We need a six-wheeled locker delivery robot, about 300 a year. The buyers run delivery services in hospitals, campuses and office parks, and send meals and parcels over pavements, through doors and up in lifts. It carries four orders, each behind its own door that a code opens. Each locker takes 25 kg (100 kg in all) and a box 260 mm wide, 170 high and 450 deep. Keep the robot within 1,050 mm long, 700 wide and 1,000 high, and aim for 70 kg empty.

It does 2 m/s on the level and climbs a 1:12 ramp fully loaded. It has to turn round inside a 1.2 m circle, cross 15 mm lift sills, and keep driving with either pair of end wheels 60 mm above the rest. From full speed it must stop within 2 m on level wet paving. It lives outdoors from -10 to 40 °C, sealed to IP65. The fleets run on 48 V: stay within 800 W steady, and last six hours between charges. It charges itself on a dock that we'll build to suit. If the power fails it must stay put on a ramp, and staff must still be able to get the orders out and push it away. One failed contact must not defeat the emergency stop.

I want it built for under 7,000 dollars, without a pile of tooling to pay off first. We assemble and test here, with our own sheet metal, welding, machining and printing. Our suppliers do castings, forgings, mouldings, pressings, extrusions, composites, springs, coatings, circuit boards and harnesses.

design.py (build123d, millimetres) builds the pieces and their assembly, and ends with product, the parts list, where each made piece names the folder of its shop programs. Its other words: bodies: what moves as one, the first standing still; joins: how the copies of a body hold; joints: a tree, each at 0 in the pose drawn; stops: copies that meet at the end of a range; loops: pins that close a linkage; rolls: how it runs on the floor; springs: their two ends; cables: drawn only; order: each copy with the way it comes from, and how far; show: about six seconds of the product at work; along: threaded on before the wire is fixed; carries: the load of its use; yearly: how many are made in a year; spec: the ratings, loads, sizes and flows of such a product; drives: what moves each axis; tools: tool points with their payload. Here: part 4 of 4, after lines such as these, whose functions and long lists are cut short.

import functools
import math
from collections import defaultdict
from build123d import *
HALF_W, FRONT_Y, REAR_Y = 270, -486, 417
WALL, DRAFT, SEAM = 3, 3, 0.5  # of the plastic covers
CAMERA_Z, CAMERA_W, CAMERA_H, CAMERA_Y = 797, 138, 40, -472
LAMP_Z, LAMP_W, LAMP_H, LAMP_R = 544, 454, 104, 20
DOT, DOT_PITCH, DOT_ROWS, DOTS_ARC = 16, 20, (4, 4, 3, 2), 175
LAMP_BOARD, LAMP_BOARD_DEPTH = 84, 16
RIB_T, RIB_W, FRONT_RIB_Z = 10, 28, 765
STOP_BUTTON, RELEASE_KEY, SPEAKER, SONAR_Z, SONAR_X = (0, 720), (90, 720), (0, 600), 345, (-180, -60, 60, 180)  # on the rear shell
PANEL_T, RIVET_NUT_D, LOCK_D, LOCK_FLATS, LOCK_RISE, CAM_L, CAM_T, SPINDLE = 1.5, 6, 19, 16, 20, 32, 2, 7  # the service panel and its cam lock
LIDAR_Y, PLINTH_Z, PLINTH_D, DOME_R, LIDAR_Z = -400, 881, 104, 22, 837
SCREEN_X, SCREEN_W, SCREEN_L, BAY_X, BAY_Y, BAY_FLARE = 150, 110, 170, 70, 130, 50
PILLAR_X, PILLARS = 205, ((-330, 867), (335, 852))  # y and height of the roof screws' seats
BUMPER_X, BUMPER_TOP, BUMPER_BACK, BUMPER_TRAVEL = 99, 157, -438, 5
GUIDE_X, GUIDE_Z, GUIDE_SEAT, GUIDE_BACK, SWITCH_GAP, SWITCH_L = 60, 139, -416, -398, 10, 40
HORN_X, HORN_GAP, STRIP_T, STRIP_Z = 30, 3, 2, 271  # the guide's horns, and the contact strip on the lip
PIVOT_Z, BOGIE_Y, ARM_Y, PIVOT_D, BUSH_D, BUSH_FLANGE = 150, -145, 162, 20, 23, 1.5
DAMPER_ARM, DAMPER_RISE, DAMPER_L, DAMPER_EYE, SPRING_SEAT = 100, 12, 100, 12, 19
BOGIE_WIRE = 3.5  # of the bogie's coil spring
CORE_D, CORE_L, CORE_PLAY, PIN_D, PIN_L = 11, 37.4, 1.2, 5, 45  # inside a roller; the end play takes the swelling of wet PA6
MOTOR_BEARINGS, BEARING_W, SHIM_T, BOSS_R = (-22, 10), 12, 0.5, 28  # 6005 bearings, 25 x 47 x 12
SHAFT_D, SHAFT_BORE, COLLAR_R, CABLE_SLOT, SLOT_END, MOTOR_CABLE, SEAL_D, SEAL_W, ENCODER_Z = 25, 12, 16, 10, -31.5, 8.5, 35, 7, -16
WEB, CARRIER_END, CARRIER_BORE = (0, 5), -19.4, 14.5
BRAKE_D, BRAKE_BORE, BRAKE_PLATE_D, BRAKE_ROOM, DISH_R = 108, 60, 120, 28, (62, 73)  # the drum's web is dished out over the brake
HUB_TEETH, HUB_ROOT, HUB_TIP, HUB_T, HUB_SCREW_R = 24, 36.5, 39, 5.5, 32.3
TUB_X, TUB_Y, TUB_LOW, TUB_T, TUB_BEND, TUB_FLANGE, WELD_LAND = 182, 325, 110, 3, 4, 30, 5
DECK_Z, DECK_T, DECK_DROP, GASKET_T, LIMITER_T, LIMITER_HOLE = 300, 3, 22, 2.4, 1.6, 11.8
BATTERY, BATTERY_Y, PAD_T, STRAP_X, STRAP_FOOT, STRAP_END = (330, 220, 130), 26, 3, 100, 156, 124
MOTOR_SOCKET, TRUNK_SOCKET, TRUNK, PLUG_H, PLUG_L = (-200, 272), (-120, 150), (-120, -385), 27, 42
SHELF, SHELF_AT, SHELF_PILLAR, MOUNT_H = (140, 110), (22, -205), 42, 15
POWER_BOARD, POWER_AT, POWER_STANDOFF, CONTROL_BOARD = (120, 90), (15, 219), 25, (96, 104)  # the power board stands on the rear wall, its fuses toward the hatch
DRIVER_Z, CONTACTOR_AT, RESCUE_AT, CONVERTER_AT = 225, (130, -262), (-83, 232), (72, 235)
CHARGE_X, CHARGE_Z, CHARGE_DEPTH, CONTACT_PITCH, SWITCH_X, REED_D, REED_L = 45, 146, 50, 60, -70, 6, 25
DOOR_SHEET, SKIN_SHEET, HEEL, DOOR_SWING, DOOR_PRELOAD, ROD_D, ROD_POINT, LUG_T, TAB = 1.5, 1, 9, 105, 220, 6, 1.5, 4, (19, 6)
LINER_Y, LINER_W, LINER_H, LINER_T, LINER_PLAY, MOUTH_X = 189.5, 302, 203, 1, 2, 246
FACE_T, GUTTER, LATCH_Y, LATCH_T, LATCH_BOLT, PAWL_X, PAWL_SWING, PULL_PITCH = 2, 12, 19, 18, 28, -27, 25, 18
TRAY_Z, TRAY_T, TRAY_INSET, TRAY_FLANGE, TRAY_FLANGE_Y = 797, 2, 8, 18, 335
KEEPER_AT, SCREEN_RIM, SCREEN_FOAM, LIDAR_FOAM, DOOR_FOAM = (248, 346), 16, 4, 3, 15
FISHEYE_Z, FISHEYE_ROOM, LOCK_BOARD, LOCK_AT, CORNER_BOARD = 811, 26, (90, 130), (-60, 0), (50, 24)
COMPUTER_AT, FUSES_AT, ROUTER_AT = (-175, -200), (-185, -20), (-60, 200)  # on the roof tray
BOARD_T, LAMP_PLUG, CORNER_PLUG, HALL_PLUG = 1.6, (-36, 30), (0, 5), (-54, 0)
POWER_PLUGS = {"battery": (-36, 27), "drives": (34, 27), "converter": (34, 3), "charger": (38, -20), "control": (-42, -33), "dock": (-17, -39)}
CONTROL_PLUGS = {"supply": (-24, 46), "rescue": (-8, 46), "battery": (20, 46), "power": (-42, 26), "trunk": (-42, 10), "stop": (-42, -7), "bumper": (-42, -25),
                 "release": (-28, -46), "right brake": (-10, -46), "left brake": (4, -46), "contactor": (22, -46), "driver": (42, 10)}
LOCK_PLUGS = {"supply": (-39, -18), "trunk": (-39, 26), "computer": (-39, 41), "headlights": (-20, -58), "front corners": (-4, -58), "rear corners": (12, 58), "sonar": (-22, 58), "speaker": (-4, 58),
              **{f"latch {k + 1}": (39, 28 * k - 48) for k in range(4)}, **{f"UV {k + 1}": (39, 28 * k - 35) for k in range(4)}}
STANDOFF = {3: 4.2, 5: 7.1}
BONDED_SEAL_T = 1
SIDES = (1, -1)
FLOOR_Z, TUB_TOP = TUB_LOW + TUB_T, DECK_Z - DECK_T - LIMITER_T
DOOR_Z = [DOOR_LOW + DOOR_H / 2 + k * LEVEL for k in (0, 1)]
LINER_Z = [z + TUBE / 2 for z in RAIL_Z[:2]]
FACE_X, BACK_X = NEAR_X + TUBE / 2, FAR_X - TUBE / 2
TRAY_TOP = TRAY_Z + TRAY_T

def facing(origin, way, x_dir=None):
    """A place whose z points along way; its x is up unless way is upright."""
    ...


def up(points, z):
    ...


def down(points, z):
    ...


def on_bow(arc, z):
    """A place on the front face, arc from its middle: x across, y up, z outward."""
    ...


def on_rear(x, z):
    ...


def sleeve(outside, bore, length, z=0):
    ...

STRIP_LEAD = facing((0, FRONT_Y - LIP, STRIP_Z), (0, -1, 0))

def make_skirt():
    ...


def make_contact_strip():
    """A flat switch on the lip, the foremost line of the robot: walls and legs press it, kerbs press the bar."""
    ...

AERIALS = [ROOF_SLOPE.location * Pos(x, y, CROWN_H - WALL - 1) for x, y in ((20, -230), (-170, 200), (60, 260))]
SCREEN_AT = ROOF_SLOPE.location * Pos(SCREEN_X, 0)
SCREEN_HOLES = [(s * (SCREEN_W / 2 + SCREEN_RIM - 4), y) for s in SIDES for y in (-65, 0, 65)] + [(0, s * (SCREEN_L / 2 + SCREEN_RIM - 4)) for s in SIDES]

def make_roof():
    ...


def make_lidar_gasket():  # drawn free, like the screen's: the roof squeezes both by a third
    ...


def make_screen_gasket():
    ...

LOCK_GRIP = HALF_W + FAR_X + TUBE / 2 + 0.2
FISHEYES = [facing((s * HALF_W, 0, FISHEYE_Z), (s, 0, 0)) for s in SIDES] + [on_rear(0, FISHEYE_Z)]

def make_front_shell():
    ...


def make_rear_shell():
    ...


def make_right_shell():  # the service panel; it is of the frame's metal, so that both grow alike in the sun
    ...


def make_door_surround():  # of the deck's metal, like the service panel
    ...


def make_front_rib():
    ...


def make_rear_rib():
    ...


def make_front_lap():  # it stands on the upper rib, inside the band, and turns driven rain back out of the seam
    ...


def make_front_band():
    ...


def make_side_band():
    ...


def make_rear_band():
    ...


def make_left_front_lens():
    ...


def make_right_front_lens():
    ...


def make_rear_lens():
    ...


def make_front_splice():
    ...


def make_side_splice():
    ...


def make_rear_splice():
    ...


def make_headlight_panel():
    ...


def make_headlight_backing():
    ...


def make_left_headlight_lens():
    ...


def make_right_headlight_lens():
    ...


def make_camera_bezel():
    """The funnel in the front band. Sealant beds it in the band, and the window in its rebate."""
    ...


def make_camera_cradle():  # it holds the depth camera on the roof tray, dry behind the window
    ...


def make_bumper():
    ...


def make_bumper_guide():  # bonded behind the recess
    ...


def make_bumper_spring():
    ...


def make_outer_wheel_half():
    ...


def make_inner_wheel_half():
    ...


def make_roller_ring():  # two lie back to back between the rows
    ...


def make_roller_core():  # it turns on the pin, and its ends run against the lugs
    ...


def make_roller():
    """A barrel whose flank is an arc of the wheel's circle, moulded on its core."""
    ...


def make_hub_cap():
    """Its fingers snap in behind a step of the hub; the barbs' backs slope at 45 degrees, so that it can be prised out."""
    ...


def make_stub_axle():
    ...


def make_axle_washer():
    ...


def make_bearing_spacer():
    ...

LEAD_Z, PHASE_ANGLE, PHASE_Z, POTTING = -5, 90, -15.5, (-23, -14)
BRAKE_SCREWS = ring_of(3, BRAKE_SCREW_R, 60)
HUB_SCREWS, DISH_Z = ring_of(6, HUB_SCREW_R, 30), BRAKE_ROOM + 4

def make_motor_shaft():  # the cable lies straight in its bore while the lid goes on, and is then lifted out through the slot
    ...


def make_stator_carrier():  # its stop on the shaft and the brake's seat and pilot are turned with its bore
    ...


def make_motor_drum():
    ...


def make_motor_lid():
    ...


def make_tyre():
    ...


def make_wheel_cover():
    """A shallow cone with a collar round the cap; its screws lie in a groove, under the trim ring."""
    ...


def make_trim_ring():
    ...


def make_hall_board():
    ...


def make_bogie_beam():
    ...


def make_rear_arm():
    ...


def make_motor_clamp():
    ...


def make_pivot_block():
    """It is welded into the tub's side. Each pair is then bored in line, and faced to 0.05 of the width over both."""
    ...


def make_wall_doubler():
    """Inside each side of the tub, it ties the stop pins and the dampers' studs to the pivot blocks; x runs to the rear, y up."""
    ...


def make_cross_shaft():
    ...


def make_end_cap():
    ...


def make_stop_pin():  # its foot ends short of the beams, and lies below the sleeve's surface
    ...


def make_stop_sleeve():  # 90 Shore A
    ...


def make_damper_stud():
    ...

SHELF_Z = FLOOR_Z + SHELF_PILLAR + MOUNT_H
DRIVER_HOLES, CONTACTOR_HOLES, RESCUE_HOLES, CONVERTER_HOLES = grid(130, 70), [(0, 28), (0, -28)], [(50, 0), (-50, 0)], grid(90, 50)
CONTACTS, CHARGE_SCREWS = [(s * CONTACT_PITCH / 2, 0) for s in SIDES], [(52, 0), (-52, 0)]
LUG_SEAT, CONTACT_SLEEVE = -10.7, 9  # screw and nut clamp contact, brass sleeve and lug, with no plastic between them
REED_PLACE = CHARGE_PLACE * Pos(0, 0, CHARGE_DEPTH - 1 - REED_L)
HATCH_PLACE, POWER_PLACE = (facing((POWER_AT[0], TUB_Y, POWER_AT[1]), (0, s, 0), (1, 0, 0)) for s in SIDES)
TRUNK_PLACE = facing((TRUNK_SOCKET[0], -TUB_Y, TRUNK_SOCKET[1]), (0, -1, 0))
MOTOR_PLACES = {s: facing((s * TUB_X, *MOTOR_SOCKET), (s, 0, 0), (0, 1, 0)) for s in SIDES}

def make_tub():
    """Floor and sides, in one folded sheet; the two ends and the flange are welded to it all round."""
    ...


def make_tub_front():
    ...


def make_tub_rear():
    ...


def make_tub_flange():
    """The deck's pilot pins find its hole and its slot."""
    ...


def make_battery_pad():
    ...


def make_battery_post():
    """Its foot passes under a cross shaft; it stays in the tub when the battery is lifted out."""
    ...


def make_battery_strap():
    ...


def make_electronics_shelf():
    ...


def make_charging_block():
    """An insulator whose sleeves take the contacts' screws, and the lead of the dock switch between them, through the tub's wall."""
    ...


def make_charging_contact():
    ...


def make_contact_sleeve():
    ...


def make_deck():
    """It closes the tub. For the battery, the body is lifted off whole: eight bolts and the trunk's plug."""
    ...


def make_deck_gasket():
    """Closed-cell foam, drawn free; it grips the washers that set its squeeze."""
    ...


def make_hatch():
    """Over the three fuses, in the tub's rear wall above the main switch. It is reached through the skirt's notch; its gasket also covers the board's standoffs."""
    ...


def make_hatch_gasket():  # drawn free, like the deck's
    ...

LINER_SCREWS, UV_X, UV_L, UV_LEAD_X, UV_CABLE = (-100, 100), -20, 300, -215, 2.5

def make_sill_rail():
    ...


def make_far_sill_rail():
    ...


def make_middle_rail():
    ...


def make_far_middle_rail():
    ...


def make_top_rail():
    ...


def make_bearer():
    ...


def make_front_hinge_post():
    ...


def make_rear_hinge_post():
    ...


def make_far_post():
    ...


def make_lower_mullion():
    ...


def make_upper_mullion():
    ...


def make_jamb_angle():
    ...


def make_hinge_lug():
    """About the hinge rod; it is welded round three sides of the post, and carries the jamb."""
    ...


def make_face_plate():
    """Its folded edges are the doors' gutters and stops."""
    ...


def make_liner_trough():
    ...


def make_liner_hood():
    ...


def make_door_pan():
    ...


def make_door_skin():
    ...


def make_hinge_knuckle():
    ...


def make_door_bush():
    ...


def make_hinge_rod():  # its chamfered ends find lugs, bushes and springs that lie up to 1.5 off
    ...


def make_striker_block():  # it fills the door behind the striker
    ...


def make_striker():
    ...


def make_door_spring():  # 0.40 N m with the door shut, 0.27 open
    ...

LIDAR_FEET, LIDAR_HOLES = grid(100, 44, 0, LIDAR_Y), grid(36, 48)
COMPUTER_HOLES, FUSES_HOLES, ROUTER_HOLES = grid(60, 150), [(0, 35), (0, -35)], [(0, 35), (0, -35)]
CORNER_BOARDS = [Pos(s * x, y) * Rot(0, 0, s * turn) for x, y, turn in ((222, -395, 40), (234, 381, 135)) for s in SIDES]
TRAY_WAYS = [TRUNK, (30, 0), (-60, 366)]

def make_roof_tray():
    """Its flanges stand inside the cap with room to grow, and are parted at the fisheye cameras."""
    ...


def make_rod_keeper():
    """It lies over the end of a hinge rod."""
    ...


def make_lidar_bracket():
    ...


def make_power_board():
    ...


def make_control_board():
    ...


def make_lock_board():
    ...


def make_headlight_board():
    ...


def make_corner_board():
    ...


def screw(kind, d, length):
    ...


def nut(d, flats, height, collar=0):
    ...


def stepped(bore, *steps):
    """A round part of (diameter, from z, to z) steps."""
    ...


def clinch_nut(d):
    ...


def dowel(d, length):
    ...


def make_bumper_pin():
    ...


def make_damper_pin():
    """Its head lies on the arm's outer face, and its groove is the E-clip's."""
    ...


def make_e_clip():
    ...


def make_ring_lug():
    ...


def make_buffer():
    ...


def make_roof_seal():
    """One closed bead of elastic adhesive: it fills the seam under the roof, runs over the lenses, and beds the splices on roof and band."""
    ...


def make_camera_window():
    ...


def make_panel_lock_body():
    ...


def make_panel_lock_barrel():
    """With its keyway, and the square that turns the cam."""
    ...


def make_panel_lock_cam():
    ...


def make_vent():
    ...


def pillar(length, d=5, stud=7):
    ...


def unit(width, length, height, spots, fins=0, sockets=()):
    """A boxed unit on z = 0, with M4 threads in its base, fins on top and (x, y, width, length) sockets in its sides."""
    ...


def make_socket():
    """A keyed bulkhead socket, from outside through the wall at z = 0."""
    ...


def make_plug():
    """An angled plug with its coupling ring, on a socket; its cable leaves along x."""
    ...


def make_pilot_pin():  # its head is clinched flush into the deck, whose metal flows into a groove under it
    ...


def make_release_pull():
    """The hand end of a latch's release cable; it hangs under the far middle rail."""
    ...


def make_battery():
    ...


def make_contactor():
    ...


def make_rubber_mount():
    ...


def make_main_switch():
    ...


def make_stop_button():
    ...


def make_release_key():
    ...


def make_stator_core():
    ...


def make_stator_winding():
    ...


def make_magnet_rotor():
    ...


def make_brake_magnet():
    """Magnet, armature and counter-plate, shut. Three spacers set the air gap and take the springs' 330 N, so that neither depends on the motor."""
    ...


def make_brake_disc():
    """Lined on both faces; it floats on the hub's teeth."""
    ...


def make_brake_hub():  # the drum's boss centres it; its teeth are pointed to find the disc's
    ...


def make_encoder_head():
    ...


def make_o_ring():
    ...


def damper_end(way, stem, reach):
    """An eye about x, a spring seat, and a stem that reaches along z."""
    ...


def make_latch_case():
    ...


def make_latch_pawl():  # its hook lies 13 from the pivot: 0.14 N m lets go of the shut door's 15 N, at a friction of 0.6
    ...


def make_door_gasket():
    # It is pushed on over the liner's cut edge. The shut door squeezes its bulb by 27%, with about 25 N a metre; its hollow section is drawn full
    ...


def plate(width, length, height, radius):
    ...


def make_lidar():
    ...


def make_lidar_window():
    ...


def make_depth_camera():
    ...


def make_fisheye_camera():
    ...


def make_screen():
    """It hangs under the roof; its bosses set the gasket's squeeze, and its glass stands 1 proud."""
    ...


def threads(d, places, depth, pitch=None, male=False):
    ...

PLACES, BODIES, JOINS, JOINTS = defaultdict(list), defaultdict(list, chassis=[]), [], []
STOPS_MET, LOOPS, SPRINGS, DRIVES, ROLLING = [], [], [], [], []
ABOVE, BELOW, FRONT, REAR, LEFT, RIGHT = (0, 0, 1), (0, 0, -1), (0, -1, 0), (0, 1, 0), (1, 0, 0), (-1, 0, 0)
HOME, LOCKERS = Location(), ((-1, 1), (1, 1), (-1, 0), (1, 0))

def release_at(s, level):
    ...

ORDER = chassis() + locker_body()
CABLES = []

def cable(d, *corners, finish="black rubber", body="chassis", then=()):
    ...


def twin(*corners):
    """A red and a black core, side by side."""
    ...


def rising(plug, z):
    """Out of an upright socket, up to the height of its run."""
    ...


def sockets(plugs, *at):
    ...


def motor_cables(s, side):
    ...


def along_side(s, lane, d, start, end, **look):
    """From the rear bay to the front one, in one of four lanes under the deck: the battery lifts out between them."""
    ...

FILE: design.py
def chassis_loom():
    power = {name: (POWER_PLACE * Pos(u, v, POWER_STANDOFF + BOARD_T)).position for name, (u, v) in POWER_PLUGS.items()}
    control = sockets(CONTROL_PLUGS, *SHELF_AT, SHELF_Z)
    (cx, cy), socket_z, switch, pole = CONTACTOR_AT, FLOOR_Z + PAD_T + 105, Vector(SWITCH_X, TUB_Y - 21, CHARGE_Z + 22), Vector(3.6, 0)
    front, rear, trunk = BATTERY_Y - BATTERY[1] / 2 - 16, BATTERY_Y + BATTERY[1] / 2 + 14, (TRUNK_PLACE * Pos(0, 0, -18)).position
    outlet, rescue = Vector(CONVERTER_AT[0] + 62, CONVERTER_AT[1], FLOOR_Z + 14), Vector(RESCUE_AT[0] - 65, RESCUE_AT[1], FLOOR_Z + 14)
    heavy, signal, driver_y = {"finish": "orange rubber"}, {"finish": "grey rubber"}, 17 - TUB_Y
    leaving = lambda v: (outlet + Vector(0, v), outlet + Vector(22, v))
    ahead = lambda plug, reach: [plug, plug - Vector(0, reach)]
    cable(6, (28, rear, socket_z), (28, rear + 40, socket_z), (SWITCH_X + 10, rear + 40, socket_z), *rising(switch + Vector(10, 0), socket_z)[::-1], **heavy)
    cable(6, *ahead(power["battery"] + pole, 45), (SWITCH_X - 10, 250, 270), *rising(switch - Vector(10, 0), 270)[::-1], **heavy)
    cable(6, *ahead(power["battery"] - pole, 75), (42, rear + 60, socket_z), (42, rear, socket_z))
    cable(5, *ahead(power["converter"], 45), *rising(leaving(-18)[1], power["converter"].Z)[::-1], leaving(-18)[0], **heavy)
    for s, (u, _), finish in zip(SIDES, CONTACTS, ("black rubber", "red rubber")):
        lug, plug = Vector(CHARGE_X + u + 19 * s, TUB_Y + LUG_SEAT - 0.5, CHARGE_Z), power["charger"] + Vector(2.5 * s, 0)
        cable(3.5, lug, lug + Vector(14 * s, 0), lug + Vector(14 * s, -34), (lug.X + 14 * s, plug.Y - 32, plug.Z), *ahead(plug, 32)[::-1], finish=finish)
    cable(3, *ahead(REED_PLACE.position, 70), *ahead(power["dock"], 26)[::-1], **signal)
    along_side(-1, 0, 6, leaving(20), [trunk + Vector(0, 22), trunk])
    along_side(-1, 1, 3, [rescue, rescue - Vector(12, 0)], [control["rescue"]])
    along_side(-1, 2, 3, ahead(power["control"], 26) + [power["control"] + Vector(-68, -34, -8)], [control["power"]], **signal)
    along_side(1, 0, 4, leaving(0), [control["supply"]])
    along_side(1, 2, 6, ahead(power["drives"] - pole, 55), [(cx - 10, cy, FLOOR_Z + 62)], **heavy)
    along_side(1, 3, 6, ahead(power["drives"] + pole, 45), [(110, -255, DRIVER_Z + 3), (110, driver_y, DRIVER_Z + 3), (85, driver_y, DRIVER_Z + 3)])
    cable(6, (cx + 10, cy, FLOOR_Z + 62), (cx + 10, cy, DRIVER_Z - 15), (cx + 10, driver_y, DRIVER_Z - 15), (85, driver_y, DRIVER_Z - 15), **heavy)
    for k, (name, finish) in enumerate((("trunk", "grey rubber"), ("stop", "yellow rubber"), ("bumper", "yellow rubber"), ("release", "white rubber"))):
        pin = trunk + Vector(6 * (-1) ** k, 0, 4 * (k // 2) - 2)
        cable(3, *rising(control[name], 218 - 4 * k), *rising(pin + Vector(0, 14), 218 - 4 * k)[::-1], pin, finish=finish)
    for s, side in zip(SIDES, ("left", "right")):
        inside = (MOTOR_PLACES[s] * Pos(0, 0, -18)).position - Vector(0, 0, 6.5)
        cable(3, *rising(control[f"{side} brake"], inside.Z), inside - Vector(s * 20, 0), inside, finish="blue rubber")
    cable(3, *rising(control["contactor"], 205), (cx - 31, cy, 205), (cx - 31, cy, 140), (cx - 20, cy, 140), **signal)
    cable(3, *rising(control["driver"], 200), (100, -230, 200), (100, driver_y, DRIVER_Z - 28), (85, driver_y, DRIVER_Z - 28), **signal)
    cable(3, *rising(control["battery"], socket_z), (control["battery"].X, front, socket_z), **signal)


def body_loom():
    lock, (front, middle, rear) = sockets(LOCK_PLUGS, *LOCK_AT, TRAY_Z), [Vector(*way) for way in TRAY_WAYS]
    low, high, at = TRAY_TOP + 14, TRAY_TOP + 32, lambda p, z: Vector(p.X, p.Y, z)
    plug, loop, signal, data = (TRUNK_PLACE * Pos(PLUG_L, 0, PLUG_H)).position, {"finish": "yellow rubber"}, {"finish": "grey rubber"}, {"finish": "blue rubber"}
    riser = lambda u, v, z: [p + Vector(u, v) for p in (plug, at(plug, 215), at(front, 270), at(front, z))]
    outlet = lambda unit, half, v, x: (Vector(unit[0] + half, unit[1] + v, low), Vector(x, unit[1] + v, low))
    fuse, port = functools.partial(outlet, FUSES_AT, 30), functools.partial(outlet, COMPUTER_AT, 45)
    lidar, screen = Vector(0, LIDAR_Y + 32.5, LIDAR_Z + 10), (SCREEN_AT * Pos(-SCREEN_W / 2 - SCREEN_RIM, -40, -12)).position
    router = Vector(ROUTER_AT[0], ROUTER_AT[1] - 55, low)
    cable(6, *riser(0, 0, high), (front.X, -110, high), (front.X, -80, low), *fuse(-30, front.X)[::-1])
    cable(3, *riser(5.5, 0, high + 2), *rising(lock["trunk"], high + 2)[::-1], **signal)
    cable(3, *rising(lock["computer"], high + 5), (-85, -85, high + 5), (-85, -115, low), *port(55, -85)[::-1], **signal)
    cable(4, *fuse(2, -135), (-135, lock["supply"].Y, high + 14), *rising(lock["supply"], high + 14)[::-1])
    cable(4, *fuse(-20, -112), (-112, -80, low), (-90, -100, low), *port(67, -90)[::-1])
    cable(3, *fuse(28, -125), (-125, 100, low), router - Vector(18, 45), router - Vector(18, 0))
    cable(3, *fuse(-10, -140), (-140, FUSES_AT[1] - 10, high + 8), (-60, -120, high + 8), lidar + Vector(8, 50), lidar + Vector(8, 0))
    cable(3, *fuse(16, -140), (-140, FUSES_AT[1] + 16, screen.Z), screen + Vector(-40, 12), screen + Vector(0, 12))
    cable(4, *port(-70, 0), lidar + Vector(0, 50), lidar, **data)
    cable(4, *port(-58, -28), (-28, -330, CAMERA_Z + 10), (-28, CAMERA_Y + 26, CAMERA_Z + 10), **data)
    cable(4, *port(-30, 30), (30, -120, screen.Z), (30, screen.Y, screen.Z), screen, **data)
    cable(4, *port(40, router.X), (router.X, -100, high + 12), (router.X, 70, high + 12), router - Vector(0, 40), router, **data)
    for camera, way in zip(FISHEYES, ([*port(-10, 225), (225, 0, FISHEYE_Z)], [*port(25, -75), (-75, -90, low + 6), (-230, -90, low + 6), (-230, 0, FISHEYE_Z)], port(10, 0))):
        cable(3, *way, (camera * Pos(0, 0, -21)).position, **data)
    for k, aerial in enumerate(AERIALS):
        start = Vector(ROUTER_AT[0] + 10 * k - 10, ROUTER_AT[1] + 35, TRAY_TOP + 25)
        cable(1.2, *rising(start, high + 12), *rising(aerial.position, high + 12)[::-1])
    for k, (s, level) in enumerate(LOCKERS):
        lane, y, z, hood = middle + Vector(4 * level, 5 * s), s * LATCH_Y, DOOR_Z[level], LINER_Z[level] + LINER_H
        cable(3, *rising(lock[f"latch {k + 1}"], high - 4 * level), at(lane, high - 4 * level), at(lane, z - 15), (120, y, z - 15), (FACE_X - 58, y, z - 15))
        pull = (release_at(s, level) * Pos(14, 0, -10)).position
        cable(3, (FACE_X - 58, y, z + 15), (150, y, z + 15), pull + Vector(40, 0), pull, finish="red rubber")  # Bowden cable
        lane, grommet, lamp = middle + Vector(-5, s * (5 - 3.4 * level)), Vector(UV_LEAD_X, s * LINER_Y, hood), Vector(UV_X - UV_L / 2, s * LINER_Y, hood - 5)
        cable(UV_CABLE, *rising(lock[f"UV {k + 1}"], high - 7 - 3 * level), at(lane, high - 7 - 3 * level), at(lane, hood + 11), at(grommet, hood + 11), at(grommet, hood - 12),
              lamp - Vector(25, 0, 7), lamp - Vector(10, 0), lamp)
    for s in SIDES:
        board = on_bow(s * DOTS_ARC, LAMP_Z).location * Pos(0, 0, -LAMP_BOARD_DEPTH + 2) * Rot(0, 0, 45 * s - 45)
        lane, out = front + Vector(4 * s, -7), [(board * Pos(LAMP_PLUG[0] - reach, LAMP_PLUG[1], -back)).position for reach, back in ((2, 0), (14, 0), (14, 40))]
        twin(*rising(lock["headlights"] + Vector(1.5 * s, 0), high + 2 * s), at(lane, high + 2 * s), at(lane, 700), *out[::-1])
    for k, board in enumerate(CORNER_BOARDS):
        socket, s = (board * Pos(*CORNER_PLUG, TRAY_Z + 25 + BOARD_T)).position, SIDES[k % 2]
        start = lock[("front corners", "rear corners")[k // 2]] + Vector(1.5 * s, 0)
        twin(*rising(start, high + 9), (s * 80, 0.85 * socket.Y, high + 9), *rising(socket, high + 9)[::-1])
    cable(3, (0, BUMPER_BACK + SWITCH_GAP + SWITCH_L, GUIDE_Z), (0, -372, GUIDE_Z), (0, -372, 212), *rising(plug + Vector(4.5, 4.5), 212)[::-1], **loop)
    cable(3, (STRIP_LEAD * Pos(0, 0, -0.4)).position, (0, -440, STRIP_Z), *rising(plug + Vector(4, -5), 225)[::-1], **loop)
    for (x, z), (u, v), look in ((STOP_BUTTON, (-5.5, 0), loop), (RELEASE_KEY, (0, 5.5), {"finish": "white rubber"})):
        drop = rear + Vector(u, -v)
        cable(3, *riser(u, v, high + 6), at(drop, high + 6), at(drop, 760), (x - 30, 352, z + 20), (x, 352, z), (on_rear(x, z) * Pos(0, 0, -44)).position, **look)
    twin(*rising(lock["speaker"], high + 3), at(rear + Vector(6, 0), high + 3), at(rear + Vector(6, 0), 640), (0, 370, SPEAKER[1]), (0, REAR_Y - 30, SPEAKER[1]))
    sonar = [Vector(x, REAR_Y - 24, SONAR_Z) for x in SONAR_X]
    cable(3, *rising(lock["sonar"], high + 3), at(rear + Vector(0, 5), high + 3), at(rear + Vector(0, 5), 420), sonar[0] - Vector(3, 22), sonar[0] - Vector(3, 0), **signal)
    for a, b in zip(sonar, sonar[1:]):
        cable(3, a + Vector(3, 0), a + Vector(3, -14), b - Vector(3, 14), b - Vector(3, 0), **signal)


motor_cables(1, "left")
motor_cables(-1, "right")
chassis_loom()
body_loom()


def copies(piece, shape):
    return [at * shape for at in PLACES[piece]]


if __name__ == "__main__":
    assembly = Compound(children=[
        *copies("Skirt", make_skirt()),  # Skirt
        *copies("Roof", make_roof()),  # Roof
        *copies("Front shell", make_front_shell()),  # Front shell
        *copies("Rear shell", make_rear_shell()),  # Rear shell
        *copies("Right shell", make_right_shell()),  # Right shell
        *copies("Door surround", make_door_surround()),  # Door surround
        *copies("Front rib", make_front_rib()),  # Front rib
        *copies("Rear rib", make_rear_rib()),  # Rear rib
        *copies("Front band", make_front_band()),  # Front band
        *copies("Side band", make_side_band()),  # Side band
        *copies("Rear band", make_rear_band()),  # Rear band
        *copies("Front splice", make_front_splice()),  # Front splice
        *copies("Side splice", make_side_splice()),  # Side splice
        *copies("Rear splice", make_rear_splice()),  # Rear splice
        *copies("Front lap", make_front_lap()),  # Front lap
        *copies("Left front lens", make_left_front_lens()),  # Left front lens
        *copies("Right front lens", make_right_front_lens()),  # Right front lens
        *copies("Rear lens", make_rear_lens()),  # Rear lens
        *copies("Headlight panel", make_headlight_panel()),  # Headlight panel
        *copies("Headlight backing", make_headlight_backing()),  # Headlight backing
        *copies("Left headlight lens", make_left_headlight_lens()),  # Left headlight lens
        *copies("Right headlight lens", make_right_headlight_lens()),  # Right headlight lens
        *copies("Camera bezel", make_camera_bezel()),  # Camera bezel
        *copies("Camera cradle", make_camera_cradle()),  # Camera cradle
        *copies("Bumper", make_bumper()),  # Bumper
        *copies("Bumper guide", make_bumper_guide()),  # Bumper guide
        *copies("Bumper spring", make_bumper_spring()),  # Bumper spring
        *copies("Roller pin", dowel(PIN_D, PIN_L)),  # Roller pin
        *copies("Outer wheel half", make_outer_wheel_half()),  # Outer wheel half
        *copies("Inner wheel half", make_inner_wheel_half()),  # Inner wheel half
        *copies("Roller ring", make_roller_ring()),  # Roller ring
        *copies("Roller", make_roller()),  # Roller
        *copies("Roller core", make_roller_core()),  # Roller core
        *copies("Hub cap", make_hub_cap()),  # Hub cap
        *copies("Stub axle", make_stub_axle()),  # Stub axle
        *copies("Axle washer", make_axle_washer()),  # Axle washer
        *copies("Bearing spacer", make_bearing_spacer()),  # Bearing spacer
        *copies("Motor shaft", make_motor_shaft()),  # Motor shaft
        *copies("Stator carrier", make_stator_carrier()),  # Stator carrier
        *copies("Motor drum", make_motor_drum()),  # Motor drum
        *copies("Motor lid", make_motor_lid()),  # Motor lid
        *copies("Tyre", make_tyre()),  # Tyre
        *copies("Wheel cover", make_wheel_cover()),  # Wheel cover
        *copies("Trim ring", make_trim_ring()),  # Trim ring
        *copies("Bogie beam", make_bogie_beam()),  # Bogie beam
        *copies("Rear arm", make_rear_arm()),  # Rear arm
        *copies("Motor clamp", make_motor_clamp()),  # Motor clamp
        *copies("Pivot block", make_pivot_block()),  # Pivot block
        *copies("Wall doubler", make_wall_doubler()),  # Wall doubler
        *copies("Cross shaft", make_cross_shaft()),  # Cross shaft
        *copies("End cap", make_end_cap()),  # End cap
        *copies("Stop pin", make_stop_pin()),  # Stop pin
        *copies("Stop sleeve", make_stop_sleeve()),  # Stop sleeve
        *copies("Damper stud", make_damper_stud()),  # Damper stud
        *copies("Tub", make_tub()),  # Tub
        *copies("Tub front", make_tub_front()),  # Tub front
        *copies("Tub rear", make_tub_rear()),  # Tub rear
        *copies("Tub flange", make_tub_flange()),  # Tub flange

        *copies("Battery pad", make_battery_pad()),  # Battery pad
        *copies("Battery post", make_battery_post()),  # Battery post
        *copies("Battery strap", make_battery_strap()),  # Battery strap
        *copies("Electronics shelf", make_electronics_shelf()),  # Electronics shelf
        *copies("Charging block", make_charging_block()),  # Charging block
        *copies("Charging contact", make_charging_contact()),  # Charging contact
        *copies("Contact sleeve", make_contact_sleeve()),  # Contact sleeve
        *copies("Deck", make_deck()),  # Deck
        *copies("Deck gasket", make_deck_gasket()),  # Deck gasket
        *copies("Hatch", make_hatch()),  # Hatch
        *copies("Hatch gasket", make_hatch_gasket()),  # Hatch gasket
        *copies("Lidar gasket", make_lidar_gasket()),  # Lidar gasket
        *copies("Screen gasket", make_screen_gasket()),  # Screen gasket
        *copies("Sill rail", make_sill_rail()),  # Sill rail
        *copies("Far sill rail", make_far_sill_rail()),  # Far sill rail
        *copies("Middle rail", make_middle_rail()),  # Middle rail
        *copies("Far middle rail", make_far_middle_rail()),  # Far middle rail
        *copies("Top rail", make_top_rail()),  # Top rail
        *copies("Bearer", make_bearer()),  # Bearer
        *copies("Front hinge post", make_front_hinge_post()),  # Front hinge post
        *copies("Rear hinge post", make_rear_hinge_post()),  # Rear hinge post
        *copies("Far post", make_far_post()),  # Far post
        *copies("Lower mullion", make_lower_mullion()),  # Lower mullion
        *copies("Upper mullion", make_upper_mullion()),  # Upper mullion
        *copies("Jamb angle", make_jamb_angle()),  # Jamb angle
        *copies("Hinge lug", make_hinge_lug()),  # Hinge lug
        *copies("Face plate", make_face_plate()),  # Face plate
        *copies("Liner trough", make_liner_trough()),  # Liner trough
        *copies("Liner hood", make_liner_hood()),  # Liner hood
        *copies("Door pan", make_door_pan()),  # Door pan
        *copies("Door skin", make_door_skin()),  # Door skin
        *copies("Hinge knuckle", make_hinge_knuckle()),  # Hinge knuckle
        *copies("Door bush", make_door_bush()),  # Door bush
        *copies("Hinge rod", make_hinge_rod()),  # Hinge rod
        *copies("Rod keeper", make_rod_keeper()),  # Rod keeper
        *copies("Striker block", make_striker_block()),  # Striker block
        *copies("Striker", make_striker()),  # Striker
        *copies("Door spring", make_door_spring()),  # Door spring
        *copies("Roof tray", make_roof_tray()),  # Roof tray
        *copies("Lidar bracket", make_lidar_bracket()),  # Lidar bracket
        *copies("Hall board", make_hall_board()),  # Hall board
        *copies("Power board", make_power_board()),  # Power board
        *copies("Control board", make_control_board()),  # Control board
        *copies("Lock board", make_lock_board()),  # Lock board
        *copies("Headlight board", make_headlight_board()),  # Headlight board
        *copies("Corner board", make_corner_board()),  # Corner board
        *copies("Bumper pin", make_bumper_pin()),  # Bumper pin
        *copies("Damper pin", make_damper_pin()),  # Damper pin
        *copies("Bonded seal M3", sleeve(7.5, 3.6, BONDED_SEAL_T)),  # Bonded seal M3
        *copies("Bonded seal M4", sleeve(9, 4.6, BONDED_SEAL_T)),  # Bonded seal M4
        *copies("Bonded seal M5", sleeve(10, 5.6, BONDED_SEAL_T)),  # Bonded seal M5
        *copies("Ring lug", make_ring_lug()),  # Ring lug
        *copies("Roof seal", make_roof_seal()),  # Roof seal
        *copies("Camera window", make_camera_window()),  # Camera window
        *copies("Panel lock body", make_panel_lock_body()),  # Panel lock body
        *copies("Panel lock barrel", make_panel_lock_barrel()),  # Panel lock barrel
        *copies("Panel lock nut", nut(LOCK_D, 22, 3)),  # Panel lock nut
        *copies("Panel lock cam", make_panel_lock_cam()),  # Panel lock cam
        *copies("Rivet nut M4", sleeve(RIVET_NUT_D, 4, 11, -11)),  # Rivet nut M4
        *copies("Security screw M4x20", screw("button", 4, 20)),  # Security screw M4x20
        *copies("Security screw M5x12", screw("button", 5, 12)),  # Security screw M5x12
        *copies("Vent", make_vent()),  # Vent
        *copies("Dock switch", stepped(0, (REED_D, 0, REED_L))),  # Dock switch
        *copies("Pivot bush", stepped(PIVOT_D + 0.04, (BUSH_D, -9.5, 0), (30, 0, BUSH_FLANGE))),  # Pivot bush
        *copies("Wide washer M4", sleeve(12, 4.3, 1)),  # Wide washer M4
        *copies("Panel nut", nut(22, 27, 5)),  # Panel nut
        *copies("Long pillar", pillar(PILLARS[0][1] - WALL - TRAY_TOP)),  # Long pillar
        *copies("Short pillar", pillar(PILLARS[1][1] - WALL - TRAY_TOP)),  # Short pillar
        *copies("Rib spacer", sleeve(10, 4.5, TRAY_Z - FRONT_RIB_Z - RIB_T)),  # Rib spacer
        *copies("Panel spacer", sleeve(16, 4.5, HALF_W - PANEL_T + BACK_X)),  # Panel spacer
        *copies("Shelf pillar", pillar(SHELF_PILLAR, 4, 6)),  # Shelf pillar
        *copies("Pilot pin", make_pilot_pin()),  # Pilot pin
        *copies("Large grommet", stepped(22, (31, -2, 0), (28, 0, TRAY_T), (34, TRAY_T, TRAY_T + 2))),  # Large grommet
        *copies("Deck grommet", stepped(22, (31, -2, 0), (28, 0, DECK_T), (34, DECK_T, DECK_T + 2))),  # Deck grommet
        *copies("Lamp grommet", stepped(UV_CABLE, (8.4, -2, 0), (7, 0, LINER_T), (9, LINER_T, LINER_T + 2))),  # Lamp grommet
        *copies("Rubber mount", make_rubber_mount()),  # Rubber mount
        *copies("Door gasket", make_door_gasket()),  # Door gasket
        *copies("Shaft potting", sleeve(SHAFT_BORE, MOTOR_CABLE, POTTING[1] - POTTING[0], POTTING[0])),  # Shaft potting
        *copies("Bearing shim", sleeve(46.9, 37, SHIM_T)),  # Bearing shim
        *copies("Shaft seal", sleeve(SEAL_D, SHAFT_D, SEAL_W)),  # Shaft seal
        *copies("Stator core", make_stator_core()),  # Stator core
        *copies("Stator winding", make_stator_winding()),  # Stator winding
        *copies("Magnet rotor", make_magnet_rotor()),  # Magnet rotor
        *copies("Brake magnet", make_brake_magnet()),  # Brake magnet
        *copies("Brake disc", make_brake_disc()),  # Brake disc
        *copies("Brake hub", make_brake_hub()),  # Brake hub
        *copies("Encoder head", make_encoder_head()),  # Encoder head
        *copies("Encoder ring", sleeve(64, 2 * BOSS_R + 0.1, 6)),  # Encoder ring
        *copies("Damper body", damper_end(-1, 16, 60)),  # Damper body
        *copies("Damper rod", damper_end(1, 6, 56)),  # Damper rod
        *copies("Damper spring", sleeve(26, 20, DAMPER_L - 2 * SPRING_SEAT)),  # Damper spring
        *copies("Bogie damper body", damper_end(-1, 16, 66)),  # Bogie damper body
        *copies("Bogie damper rod", damper_end(1, 6, 61)),  # Bogie damper rod
        *copies("Bogie damper spring", sleeve(26, 26 - 2 * BOGIE_WIRE, DAMPER_L - 2 * SPRING_SEAT)),  # Bogie damper spring
        *copies("Latch case", make_latch_case()),  # Latch case
        *copies("Latch pawl", make_latch_pawl()),  # Latch pawl
        *copies("Release pull", make_release_pull()),  # Release pull
        *copies("UV lamp", plate(UV_L, 16, 8, 3)),  # UV lamp
        *copies("Battery", make_battery()),  # Battery
        *copies("Rescue battery", unit(120, 60, 35, RESCUE_HOLES, 0, [(-62, 0, 6, 30)])),  # Rescue battery
        *copies("Servo driver", unit(150, 97, 31, DRIVER_HOLES, 9, [(80, 0, 10, 70), (-80, 0, 10, 70)])),  # Servo driver
        *copies("Contactor", make_contactor()),  # Contactor
        *copies("Computer", unit(80, 170, 55, COMPUTER_HOLES, 6, [(42, 0, 6, 150)])),  # Computer
        *copies("Fuse block", unit(50, 90, 32, FUSES_HOLES, 0, [(27, 0, 6, 70)])),  # Fuse block
        *copies("Converter", unit(110, 70, 35, CONVERTER_HOLES, 8, [(58, 0, 8, 50)])),  # Converter
        *copies("Router", unit(70, 100, 25, ROUTER_HOLES, 0, [(0, -52, 50, 6)])),  # Router
        *copies("Main switch", make_main_switch()),  # Main switch
        *copies("Stop button", make_stop_button()),  # Stop button
        *copies("Release key", make_release_key()),  # Release key
        *copies("Trunk connector", make_socket()),  # Trunk connector
        *copies("Trunk plug", make_plug()),  # Trunk plug
        *copies("Motor socket", make_socket()),  # Motor socket
        *copies("Motor plug", make_plug()),  # Motor plug
        *copies("Bumper switch", stepped(0, (8, 0, SWITCH_L))),  # Bumper switch
        *copies("Contact strip", make_contact_strip()),  # Contact strip
        *copies("Lidar", make_lidar()),  # Lidar
        *copies("Lidar window", make_lidar_window()),  # Lidar window
        *copies("Depth camera", make_depth_camera()),  # Depth camera
        *copies("Fisheye camera", make_fisheye_camera()),  # Fisheye camera
        *copies("Screen", make_screen()),  # Screen
        *copies("Speaker", stepped(0, (66, -WALL - 6, -WALL), (52, -20, -WALL - 6), (32, -30, -20))),  # Speaker
        *copies("Ultrasonic sensor", stepped(0, (19, -24, 0), (24, 0, 1.5))),  # Ultrasonic sensor
        *copies("Antenna", plate(20, 100, 1, 2)),  # Antenna
        *copies("Screw M3x6", screw("button", 3, 6)),  # Screw M3x6
        *copies("Screw M3x8", screw("button", 3, 8)),  # Screw M3x8
        *copies("Screw M4x6", screw("button", 4, 6)),  # Screw M4x6
        *copies("Screw M4x8", screw("button", 4, 8)),  # Screw M4x8
        *copies("Screw M4x10", screw("button", 4, 10)),  # Screw M4x10
        *copies("Screw M4x12", screw("button", 4, 12)),  # Screw M4x12
        *copies("Screw M5x8", screw("button", 5, 8)),  # Screw M5x8
        *copies("Screw M5x12", screw("button", 5, 12)),  # Screw M5x12
        *copies("Screw M8x25", screw("button", 8, 25)),  # Screw M8x25
        *copies("Button screw M6x16", screw("button", 6, 16)),  # Button screw M6x16
        *copies("Screw M3x20", screw("cap", 3, 20)),  # Screw M3x20
        *copies("Screw M4x60", screw("cap", 4, 60)),  # Screw M4x60
        *copies("Screw M6x12", screw("cap", 6, 12)),  # Screw M6x12
        *copies("Countersunk screw M3x8", screw("countersunk", 3, 8)),  # Countersunk screw M3x8
        *copies("Countersunk screw M5x75", screw("countersunk", 5, 75)),  # Countersunk screw M5x75
        *copies("Countersunk screw M6x16", screw("countersunk", 6, 16)),  # Countersunk screw M6x16
        *copies("Screw ST2.9x9.5", screw("tapping", 2.9, 9.5)),  # Screw ST2.9x9.5
        *copies("Screw ST4.2x9.5", screw("tapping", 4.2, 9.5)),  # Screw ST4.2x9.5
        *copies("Screw ST4.2x13", screw("tapping", 4.2, 13)),  # Screw ST4.2x13
        *copies("Screw ST4.2x32", screw("tapping", 4.2, 32)),  # Screw ST4.2x32
        *copies("Screw ST4.2x55", screw("tapping", 4.2, 55)),  # Screw ST4.2x55
        *copies("Set screw M5x6", stepped(0, (5, -6, 0))),  # Set screw M5x6
        *copies("Nut M4", nut(4, 7, 3.2)),  # Nut M4
        *copies("Thin nut M8", nut(8, 13, 4)),  # Thin nut M8
        *copies("Washer M6", sleeve(12, 6.4, LIMITER_T)),  # Washer M6
        *copies("Stud M5x12", stepped(0, (5, 0, 12))),  # Stud M5x12
        *copies("Stud M5x16", stepped(0, (5, 0, 16))),  # Stud M5x16
        *copies("E-clip", make_e_clip()),  # E-clip
        *copies("Buffer", make_buffer()),  # Buffer
        *copies("Lock nut M5", nut(5, 8, 4.7, 1.5)),  # Lock nut M5
        *copies("Lock nut M10", nut(10, 16, 8.4, 3)),  # Lock nut M10
        *copies("Clinch nut M4", clinch_nut(4)),  # Clinch nut M4
        *copies("Clinch nut M5", clinch_nut(5)),  # Clinch nut M5
        *copies("Clinch nut M6", clinch_nut(6)),  # Clinch nut M6
        *copies("Standoff M3x10", sleeve(STANDOFF[3], 3, 10)),  # Standoff M3x10
        *copies("Standoff M3x25", sleeve(STANDOFF[3], 3, 25)),  # Standoff M3x25
        *copies("Standoff M5x33", sleeve(STANDOFF[5], 5, 33)),  # Standoff M5x33
        *copies("Insert M6", sleeve(7, 6, 10, -10)),  # Insert M6
        *copies("Magnet", stepped(0, (6, 0, 3))),  # Magnet
        *copies("Bearing 6003 inner", sleeve(22.8, 17, 10)),  # Bearing 6003 inner
        *copies("Bearing 6003 outer", sleeve(35, 23.3, 10)),  # Bearing 6003 outer
        *copies("Bearing 6005 inner", sleeve(32, SHAFT_D, BEARING_W)),  # Bearing 6005 inner
        *copies("Bearing 6005 outer", sleeve(47, 32.5, BEARING_W)),  # Bearing 6005 outer
        *copies("O-ring", make_o_ring()),  # O-ring
    ])

WHITE, GREY, BLACK, CYAN, TREAD = "#f4f4f2 plastic", "#3b4249 plastic", "#141516 plastic", "#12aee6 plastic", "#2a2c2e rubber"
STATOR = "frameless hub motor stator 155 x 25, 27 teeth, 48 V 350 W, with thermistor"
DAMPER = "coil-over damper, 100 between ball eyes as fitted, stroke 10 out and 20 in, dual rate: 70 N as fitted, 6 N/mm out, 20 N/mm in"
BOGIE_DAMPER = "coil-over damper, 100 between ball eyes as fitted, stroke 20 out and 14 in, 30 N/mm, 140 N as fitted, with a helper spring that still presses with 10 N at full length"
BRAKE = "spring-applied two-face brake 120 x 22, 11 N m within 1 N m, air gap 0.15, both set by its maker, 24 V with its own booster: 30 W for 0.3 s, then 8 W"
CAM_LOCK = "weatherproof cam lock M19 x 1, 16 over its flats, grip 28, quarter turn, its key free only when shut"
LATCH = "solenoid locker latch 12 V 2 A with a door switch that is closed while the door is shut, and a lever for a release cable"
LIDAR = "3D lidar 65 x 65 x 60, Ethernet, 12 V 7 W"
SOCKET_THREADS, PLUG_THREAD = threads(22, [HOME], 12, 1.5, True) + threads(18, [Pos(0, 0, 16)], 12, 1, True), threads(18, down([(0, 0)], 5), 11, 1)


def made(material, finish, *names, **more):
    return {name: {"folder": name.lower().replace(" ", "_"), "material": material, "finish": finish, **more} for name in names}


def bought(what, finish, grams, **more):
    return {"bought": what, "finish": finish, "grams": grams, **more}


product = {
    "name": "Six-wheeled locker delivery robot",
    "yearly": 300,
    "pieces": {
        **made("ASA", GREY, "Skirt"),
        **made("ASA", WHITE, "Roof", "Front shell", "Rear shell", "Front rib", "Rear rib", "Front splice", "Side splice", "Rear splice", "Front lap", "Headlight backing", "Hub cap"),
        **made("acrylic", BLACK, "Front band", "Side band", "Rear band", "Headlight panel"),
        **made("resin", CYAN, "Left front lens", "Right front lens", "Rear lens"),
        **made("resin", WHITE, "Left headlight lens", "Right headlight lens"),
        **made("PA12", BLACK, "Camera bezel", "Camera cradle", "Bumper guide", "Charging block"),
        **made("PA12", GREY, "Bumper"),
        **made("stainless steel 304", "stainless steel", "Bumper spring"),
        **made("PA6-GF30", BLACK, "Outer wheel half", "Inner wheel half", "Roller ring"),
        **made("rubber NR", TREAD, "Roller", "Tyre"),
        **made("PA6", BLACK, "Roller core"),
        **made("steel C45", "zinc steel", "Stub axle", "Axle washer", "Motor shaft", "Motor clamp", "Stop pin", "Damper stud"),
        **made("aluminium 6061-T6", "aluminium", "Bearing spacer", "Wall doubler", "End cap", "Striker block"),
        **made("aluminium 6061-T6", "dark grey paint", "Pivot block"),
        **made("aluminium A356", "aluminium", "Stator carrier"),
        **made("aluminium A356", "black paint", "Motor drum", "Motor lid"),
        **made("ASA", BLACK, "Wheel cover"),
        **made("acrylic", CYAN, "Trim ring"),
        **made("aluminium 6061-T6", "black anodised aluminium", "Bogie beam", "Rear arm"),
        **made("steel C45", "chrome", "Cross shaft"),
        **made("rubber EPDM", "black rubber", "Stop sleeve", "Battery pad"),
        **made("aluminium 5052-H32", "dark grey paint", "Tub", "Tub front", "Tub rear", "Tub flange"),
        **made("aluminium 5052-H32", "aluminium", "Battery post", "Battery strap", "Electronics shelf", "Deck", "Hatch", "Rod keeper", "Roof tray", "Lidar bracket", "Liner trough", "Liner hood"),
        **made("copper", "nickel", "Charging contact"),
        **made("brass C360", "brass", "Contact sleeve"),
        **made("foam", "black rubber", "Deck gasket", "Hatch gasket", "Lidar gasket", "Screen gasket"),
        **made("aluminium 6063-T6", "grey paint", "Sill rail", "Far sill rail", "Middle rail", "Far middle rail", "Top rail", "Bearer", "Front hinge post", "Rear hinge post", "Far post", "Lower mullion", "Upper mullion", "Jamb angle"),
        **made("aluminium 5052-H32", "grey paint", "Hinge lug", "Face plate"),
        **made("aluminium 5052-H32", "white paint", "Door pan", "Door skin", "Right shell", "Door surround"),
        **made("aluminium 6063-T6", "aluminium", "Hinge knuckle"),
        **made("acetal (POM)", WHITE, "Door bush"),
        **made("stainless spring steel 301", "polished steel", "Hinge rod"),
        **made("stainless steel 420", "stainless steel", "Striker"),
        **made("stainless spring steel 301", "stainless steel", "Door spring", flexible=True),
        **made("FR4", "green plastic", "Hall board", "Power board", "Control board", "Lock board", "Headlight board", "Corner board"),
        "Bumper pin": bought("shoulder screw ISO 7379 8 x 40, M6", "stainless steel", 22, threads=threads(6, [HOME], 11, male=True)),
        "Roller pin": bought("hardened stainless dowel pin ISO 8734 5 x 45", "stainless steel", 6.9, material="stainless steel 420"),
        "Damper pin": bought("clevis pin 8 x 28 with a groove for an E-clip", "stainless steel", 12, material="stainless steel 304"),
        "Bonded seal M3": bought("bonded seal 3.6 x 7.5 x 1, a steel ring with an NBR lip", "zinc steel", 0.3),
        "Bonded seal M4": bought("bonded seal 4.6 x 9 x 1, a steel ring with an NBR lip", "zinc steel", 0.3),
        "Bonded seal M5": bought("bonded seal 5.6 x 10 x 1, a steel ring with an NBR lip", "zinc steel", 0.3),
        "Ring lug": bought("crimp ring terminal M5 for 2.5 square mm", "nickel", 1.5, material="copper"),
        "Roof seal": bought("white elastic polyurethane adhesive sealant", "#f4f4f2 rubber", 125, material="TPU"),
        "Camera window": bought("smoked toughened glass 120 x 32 x 1.5, clear and anti-reflective to infrared", "#141516 glass", 14, material="glass"),
        "Panel lock body": bought(CAM_LOCK, "chrome", 25, threads=threads(LOCK_D, [HOME], 24, 1, True)),
        "Panel lock barrel": bought(CAM_LOCK, "chrome", 25, threads=threads(4, down([(0, 0)], 0.2 - LOCK_GRIP - CAM_T), 8)),
        "Panel lock nut": bought("lock nut M19 x 1 for the cam lock", "zinc steel", 3, threads=threads(LOCK_D, [Pos(0, 0, 3)], 3, 1)),
        "Panel lock cam": bought("straight cam 32 x 2 with a 7 mm square hole", "zinc steel", 8, material="steel DC01"),
        "Rivet nut M4": bought("knurled rivet nut M4 x 11 with a flush head, for a 6 hole and 0.5 to 2.5 of wall", "stainless steel", 1.3, material="stainless steel 304", threads=threads(4, [HOME], 11)),
        "Security screw M4x20": bought("button head security screw M4 x 20, five-lobe socket with pin", "stainless steel", 2.2, threads=threads(4, [HOME], 20, male=True)),
        "Security screw M5x12": bought("button head security screw M5 x 12, five-lobe socket with pin", "stainless steel", 2.6, threads=threads(5, [HOME], 12, male=True)),
        "Vent": bought("battery vent M22 x 1.5 with its panel seal, IP67: a breathing membrane, and a 16 mm valve that opens at 7 kPa", BLACK, 12, threads=threads(22, [HOME], 12, 1.5, True)),
        "Dock switch": bought("sealed reed switch 6 x 25, closing contact 100 V 0.5 A", BLACK, 4),
        "Pivot bush": bought("flanged bush of fibre-filled polymer 20 x 23 x 11", "grey plastic", 3, material="PA6-GF30"),
        "Wide washer M4": bought("wide washer ISO 7093 M4", "stainless steel", 1),
        "Panel nut": bought("panel nut M22 x 1.5", BLACK, 3, threads=threads(22, [Pos(0, 0, 5)], 5, 1.5)),
        "Long pillar": bought("hexagon pillar M5 x 65, male and female", "aluminium", 14, threads=threads(5, [HOME], 7, male=True) + threads(5, [Pos(0, 0, 65)], 12)),
        "Short pillar": bought("hexagon pillar M5 x 50, male and female", "aluminium", 11, threads=threads(5, [HOME], 7, male=True) + threads(5, [Pos(0, 0, 50)], 12)),
        "Rib spacer": bought("spacer 10 x 4.5 x 22", "aluminium", 4, material="aluminium 6061-T6"),
        "Panel spacer": bought("spacer 16 x 4.5 x 6.5", "aluminium", 3.2, material="aluminium 6061-T6"),
        "Shelf pillar": bought("hexagon pillar M4 x 42, male and female", "aluminium", 9, threads=threads(4, [HOME], 6, male=True) + threads(4, [Pos(0, 0, SHELF_PILLAR)], 12)),
        "Pilot pin": bought("self-clinching pilot pin 6 x 20", "stainless steel", 4, material="stainless steel 304"),
        "Large grommet": bought("grommet 28 x 22 for 2 mm sheet", "black rubber", 3, material="rubber EPDM"),
        "Deck grommet": bought("grommet 28 x 22 for 3 mm sheet", "black rubber", 3, material="rubber EPDM"),
        "Lamp grommet": bought("sealing grommet 7 for a 2.5 mm cable", "black rubber", 0.2, material="rubber EPDM"),
        "Rubber mount": bought("vibration mount 15 x 15, M4 female both ends", "black rubber", 7, threads=threads(4, up([(0, 0)], MOUNT_H) + down([(0, 0)], 0), 7)),
        "Door gasket": bought("EPDM edge trim with a hollow sponge seal, 11 x 15, joined to a ring", "black rubber", 40, material="foam"),
        "Shaft potting": bought("polyurethane potting compound", BLACK, 0.6, material="TPU"),
        "Bearing shim": bought("shim ring DIN 988 37 x 47 x 0.5", "steel", 2.6, material="steel DC01"),
        "Shaft seal": bought("rotary shaft seal 25 x 35 x 7", "black rubber", 6, material="rubber NBR"),
        "Stator core": bought(STATOR, "steel", 850),
        "Stator winding": bought(STATOR, "copper", 480),
        "Magnet rotor": bought("frameless outer rotor, 30 magnets in a steel ring 170 x 30", "steel", 760),
        "Brake magnet": bought(BRAKE, "blackened steel", 940, threads=threads(4, down(BRAKE_SCREWS, WEB[1]), 8)),
        "Brake disc": bought(BRAKE, "aluminium", 30),
        "Brake hub": bought("toothed hub 78 x 56 x 5.5 for the brake's disc", "steel", 85, threads=threads(3, up(HUB_SCREWS, BRAKE_ROOM), HUB_T)),
        "Encoder head": bought("magnetic encoder read head, 17 bit, 5 V", BLACK, 12),
        "Encoder ring": bought("magnetic encoder ring 56 x 64 x 6", "blackened steel", 25),
        "Damper body": bought(DAMPER, "blackened steel", 60),
        "Damper rod": bought(DAMPER, "chrome", 30),
        "Damper spring": bought(DAMPER, "red paint", 38),
        "Bogie damper body": bought(BOGIE_DAMPER, "blackened steel", 60),
        "Bogie damper rod": bought(BOGIE_DAMPER, "chrome", 30),
        "Bogie damper spring": bought(BOGIE_DAMPER, "blue paint", 38),
        "Latch case": bought(LATCH, "zinc steel", 140),
        "Latch pawl": bought(LATCH, "steel", 6),
        "Release pull": bought("latch release cable 500 long with its pull knob and self-adhesive holder", "red plastic", 18),
        "UV lamp": bought("guarded UV-C LED strip 12 V 3 W", "aluminium", 45),
        "Battery": bought("lithium battery pack 48 V 30 Ah with protection board, thermistor, 40 A fuse and a 100 W heating mat that the charger feeds below 10 degrees C; no charging below 5 degrees C", "blue plastic", 10100),
        "Rescue battery": bought("lithium standby battery 24 V 2 Ah with its own charger, protection board, thermistor and 3 A fuse; no charging below 5 degrees C", "blue plastic", 380, threads=threads(4, down(RESCUE_HOLES, 0), 7)),
        "Servo driver": bought("dual servo driver 48 V, 2 x 15 A, 30 A peak, CAN, with safe torque off, a forward limit input and a built-in braking resistor", "blackened steel", 450, threads=threads(4, down(DRIVER_HOLES, 0), 7)),
        "Contactor": bought("sealed contactor 100 A with precharge and an auxiliary contact, coil 12 V 4 W", BLACK, 190, threads=threads(4, down(CONTACTOR_HOLES, 0), 7)),
        "Computer": bought("fanless navigation computer 12 V 25 W, with CAN, two Ethernet ports, video and six USB 3 ports", "aluminium", 900, threads=threads(4, down(COMPUTER_HOLES, 0), 7)),
        "Converter": bought("DC converter 48 V to 24 V 4 A and 12 V 12 A", "aluminium", 420, threads=threads(4, down(CONVERTER_HOLES, 0), 7)),
        "Fuse block": bought("covered fuse block 12 V 30 A, six blade fuses and a minus bar", BLACK, 110, threads=threads(4, down(FUSES_HOLES, 0), 7)),
        "Router": bought("5G, Wi-Fi and lift radio router, Ethernet, 12 V 6 W", "blackened steel", 220, threads=threads(4, down(ROUTER_HOLES, 0), 7)),
        "Main switch": bought("battery isolator switch 60 V 50 A with its panel seal", "red plastic", 90, threads=threads(22, [Pos(0, 0, 12)], 15, 1.5, True)),
        "Stop button": bought("emergency stop button 22 mm, two opening contacts 24 V 3 A", "red plastic", 45, threads=threads(22, [HOME], 16, 1.5, True)),
        "Release key": bought("key switch 22 mm, spring return, one closing contact 24 V 3 A", BLACK, 45, threads=threads(22, [HOME], 16, 1.5, True)),
        "Trunk connector": bought("keyed bulkhead socket M22, 2 poles 16 A and 12 signal poles, with its panel seal", "nickel", 35, threads=SOCKET_THREADS),
        "Trunk plug": bought("keyed angled plug, 2 poles 16 A and 12 signal poles, sealed", "nickel", 45, threads=PLUG_THREAD),
        "Motor socket": bought("keyed hybrid bulkhead socket M22, 3 poles 30 A and 15 signal poles, with its panel seal", "nickel", 35, threads=SOCKET_THREADS),
        "Motor plug": bought("keyed angled hybrid plug, 3 poles 30 A and 15 signal poles, sealed", "nickel", 45, threads=PLUG_THREAD),
        "Contact strip": bought("self-adhesive ribbon switch 10 x 2, opening contact 24 V 0.5 A", "#3b4249 rubber", 18, material="rubber EPDM"),
        "Bumper switch": bought("magnetic proximity switch M8 x 1 x 40, opening contact 24 V 1 A", "nickel", 12, threads=threads(8, [Pos(0, 0, SWITCH_L)], SWITCH_L, 1, True)),
        "Lidar": bought(LIDAR, BLACK, 255, threads=threads(3, down(LIDAR_HOLES, 0), 6)),
        "Lidar window": bought(LIDAR, "#2f86d6 plastic", 10),
        "Depth camera": bought("stereo depth camera 124 x 29 x 26, USB 3, 5 V 3 W", BLACK, 115, threads=threads(4, [facing((s * 47.5, 26, 0), REAR) for s in SIDES], 6)),
        "Fisheye camera": bought("fisheye camera 190 degrees, 5 V 1 W", BLACK, 15),
        "Screen": bought("sealed 7 inch touchscreen 12 V 5 W", BLACK, 380, threads=threads(4, up(SCREEN_HOLES, -WALL), 8)),
        "Speaker": bought("waterproof speaker 66 mm, 8 ohm 5 W", BLACK, 70),
        "Ultrasonic sensor": bought("ultrasonic sensor 19 mm, 12 V", BLACK, 14),
        "Antenna": bought("adhesive film antenna 100 x 20", BLACK, 3),
        "Screw M3x6": {"bought": "ISO7380 M3x6"}, "Screw M3x8": {"bought": "ISO7380 M3x8"}, "Screw M4x6": {"bought": "ISO7380 M4x6"},
        "Screw M4x8": {"bought": "ISO7380 M4x8"}, "Screw M4x10": {"bought": "ISO7380 M4x10"}, "Screw M4x12": {"bought": "ISO7380 M4x12"},
        "Screw M5x8": {"bought": "ISO7380 M5x8"}, "Screw M5x12": {"bought": "ISO7380 M5x12"}, "Screw M8x25": {"bought": "ISO7380 M8x25"},
        "Button screw M6x16": {"bought": "ISO7380 M6x16"}, "Screw M3x20": {"bought": "ISO4762 M3x20"}, "Screw M4x60": {"bought": "ISO4762 M4x60"},
        "Screw M6x12": {"bought": "ISO4762 M6x12"}, "Countersunk screw M3x8": {"bought": "ISO10642 M3x8"}, "Countersunk screw M5x75": {"bought": "ISO10642 M5x75"},
        "Countersunk screw M6x16": {"bought": "ISO10642 M6x16"}, "Screw ST2.9x9.5": {"bought": "TAPPING 2.9x9.5"}, "Screw ST4.2x9.5": {"bought": "TAPPING 4.2x9.5"},
        "Screw ST4.2x13": {"bought": "TAPPING 4.2x13"}, "Screw ST4.2x32": {"bought": "TAPPING 4.2x32"},
        "Screw ST4.2x55": {"bought": "TAPPING 4.2x55"}, "Set screw M5x6": {"bought": "ISO4026 M5x6"}, "Nut M4": {"bought": "ISO4032 M4"},
        "Stud M5x16": {"bought": "STUD M5x16"}, "Thin nut M8": {"bought": "ISO4035 M8x1"}, "Washer M6": {"bought": "ISO7089 M6"},
        "Stud M5x12": {"bought": "STUD M5x12"}, "E-clip": {"bought": "DIN6799 6"}, "Buffer": {"bought": "FOOT 20x8"},
        "Lock nut M5": {"bought": "ISO7040 M5"}, "Lock nut M10": {"bought": "ISO7040 M10"}, "Clinch nut M4": {"bought": "CLINCH M4"},
        "Clinch nut M5": {"bought": "CLINCH M5"}, "Clinch nut M6": {"bought": "CLINCH M6"}, "Standoff M3x10": {"bought": "STANDOFF M3x10"},
        "Standoff M3x25": {"bought": "STANDOFF M3x25"}, "Standoff M5x33": {"bought": "STANDOFF M5x33"},
        "Insert M6": {"bought": "INSERT M6x10"}, "Magnet": {"bought": "MAGNET 6x3"}, "Bearing 6003 inner": {"bought": "BEARING 6003"},
        "Bearing 6003 outer": {"bought": "BEARING 6003"}, "Bearing 6005 inner": {"bought": "BEARING 6005"}, "Bearing 6005 outer": {"bought": "BEARING 6005"},
        "O-ring": {"bought": "ORING 167x2"},
    },
    "bodies": BODIES,
    "joins": JOINS,
    "joints": JOINTS,
    "stops": STOPS_MET,
    "loops": LOOPS,
    "springs": SPRINGS,
    "drives": DRIVES,
    "rolls": {"along": FRONT, "wheels": ROLLING},
    "tools": [{"on": f"Liner trough-{k + 1}", "at": tuple((at * Pos(0, 0, LINER_H / 2)).position), "payload_kg": 25} for k, at in enumerate(PLACES["Liner trough"])],
    "carries": [{"on": [f"Liner trough-{k + 1}" for k in range(4)], "newtons": 1000}],
    # Rails: 48 V, 40 A from the battery to the power board, plus (orange) through the main switch, minus (black) direct. There: a 30 A fuse and the contactor
    #   to the servo driver, a 7.5 A fuse to the converter, and 10 A from the charging contacts (red and black) through a relay and a 15 A fuse; a diode across the relay wakes a flat pack.
    #   The relay's coil is fed through the dock switch (grey), which only the dock's magnet closes. Off the dock the relay is open, and 10 kohm hold the contacts under 1 V against the diode's leakage.
    #   The pack's protection board blocks charging below 5 degrees C, and feeds its heating mat from the dock below 10. The driver's resistor takes the braking current that the pack then refuses.
    #   24 V, 4 A from the converter to the control board, for the brakes (2.5 A to open both, 0.7 A to hold) and the rescue battery's charger. 12 V, 12 A from the converter to the control board and, through the trunk,
    #   to the fuse block: lock board 5 A, computer 5 A, lidar, screen and router 2 A each. 5 V and 3.3 V, 1 A are made on the two boards; the driver makes 5 V for its sensors.
    # Hub motors (15 A, 30 A peak), Hall boards and encoders: one channel of the servo driver each, by a hybrid cable (3 x 1.5 square mm and 15 signal cores) that is potted in the shaft
    #   and plugged into the tub. The brakes' cores (blue) go from that socket to the control board.
    # Stop button (yellow): one contact feeds the contactor's coil, the other the driver's safe torque off and the brake relay. The brakes' 24 V passes the contactor's auxiliary contact,
    #   which the control board watches for a weld, and that relay; so either contact alone cuts the drives and lets the brakes close.
    # Bumper switch and contact strip (yellow), in series: the driver's forward limit input, and the control board. The robot stops, and can back away.
    # Release key (white): while it is held, the rescue battery opens both brakes, with the main battery flat or off.
    # CAN (grey): servo driver, battery, control board, trunk, lock board, computer.
    # Latches, door switches, UV lamps, headlights, corner lights, speaker and ultrasonic sensors: sockets of the lock board. A gate on it feeds the UV lamps only while all four door switches are closed.
    # Lidar, depth camera, fisheye cameras, screen and router: ports of the computer (blue); the cameras are fed by theirs. There is no fan.
    # The lidar keeps the speed to what 0.15 g of braking can stop, which asks a friction of 0.38 at full load. The control board's inertial sensor takes a downward slope off that
    #   (0.06 g and 1.2 m/s down 1:12), and holds each wheel to 30 N m uphill.
    "cables": CABLES,
    "order": ORDER,
    "show": [
        {"move": {"roll": 700}, "seconds": 2},
        {"move": {f"latch {k}": PAWL_SWING for k in (1, 2, 3, 4)}, "seconds": 0.3},
        {"move": {"door 1": DOOR_SWING, "door 4": DOOR_SWING}, "seconds": 0.9},
        {"move": {"door 2": DOOR_SWING, "door 3": DOOR_SWING}, "seconds": 0.9},
        {"move": {f"door {k}": 0 for k in (1, 2, 3, 4)}, "seconds": 1},
        {"move": {f"latch {k}": 0 for k in (1, 2, 3, 4)}, "seconds": 0.3},
        {"move": {"roll": 0}, "seconds": 1.5},
    ],
    # The tub, which breathes through its vent, the hub motors and the lockers are sealed to IP65. The cap is tight down to its lower edge, which lies below the roof tray:
    # the space under it is open only downward, far from the spray, and its boards are varnished
    "spec": {"grams": 70000, "volts": 48, "watts": 800, "ip": 65},
}
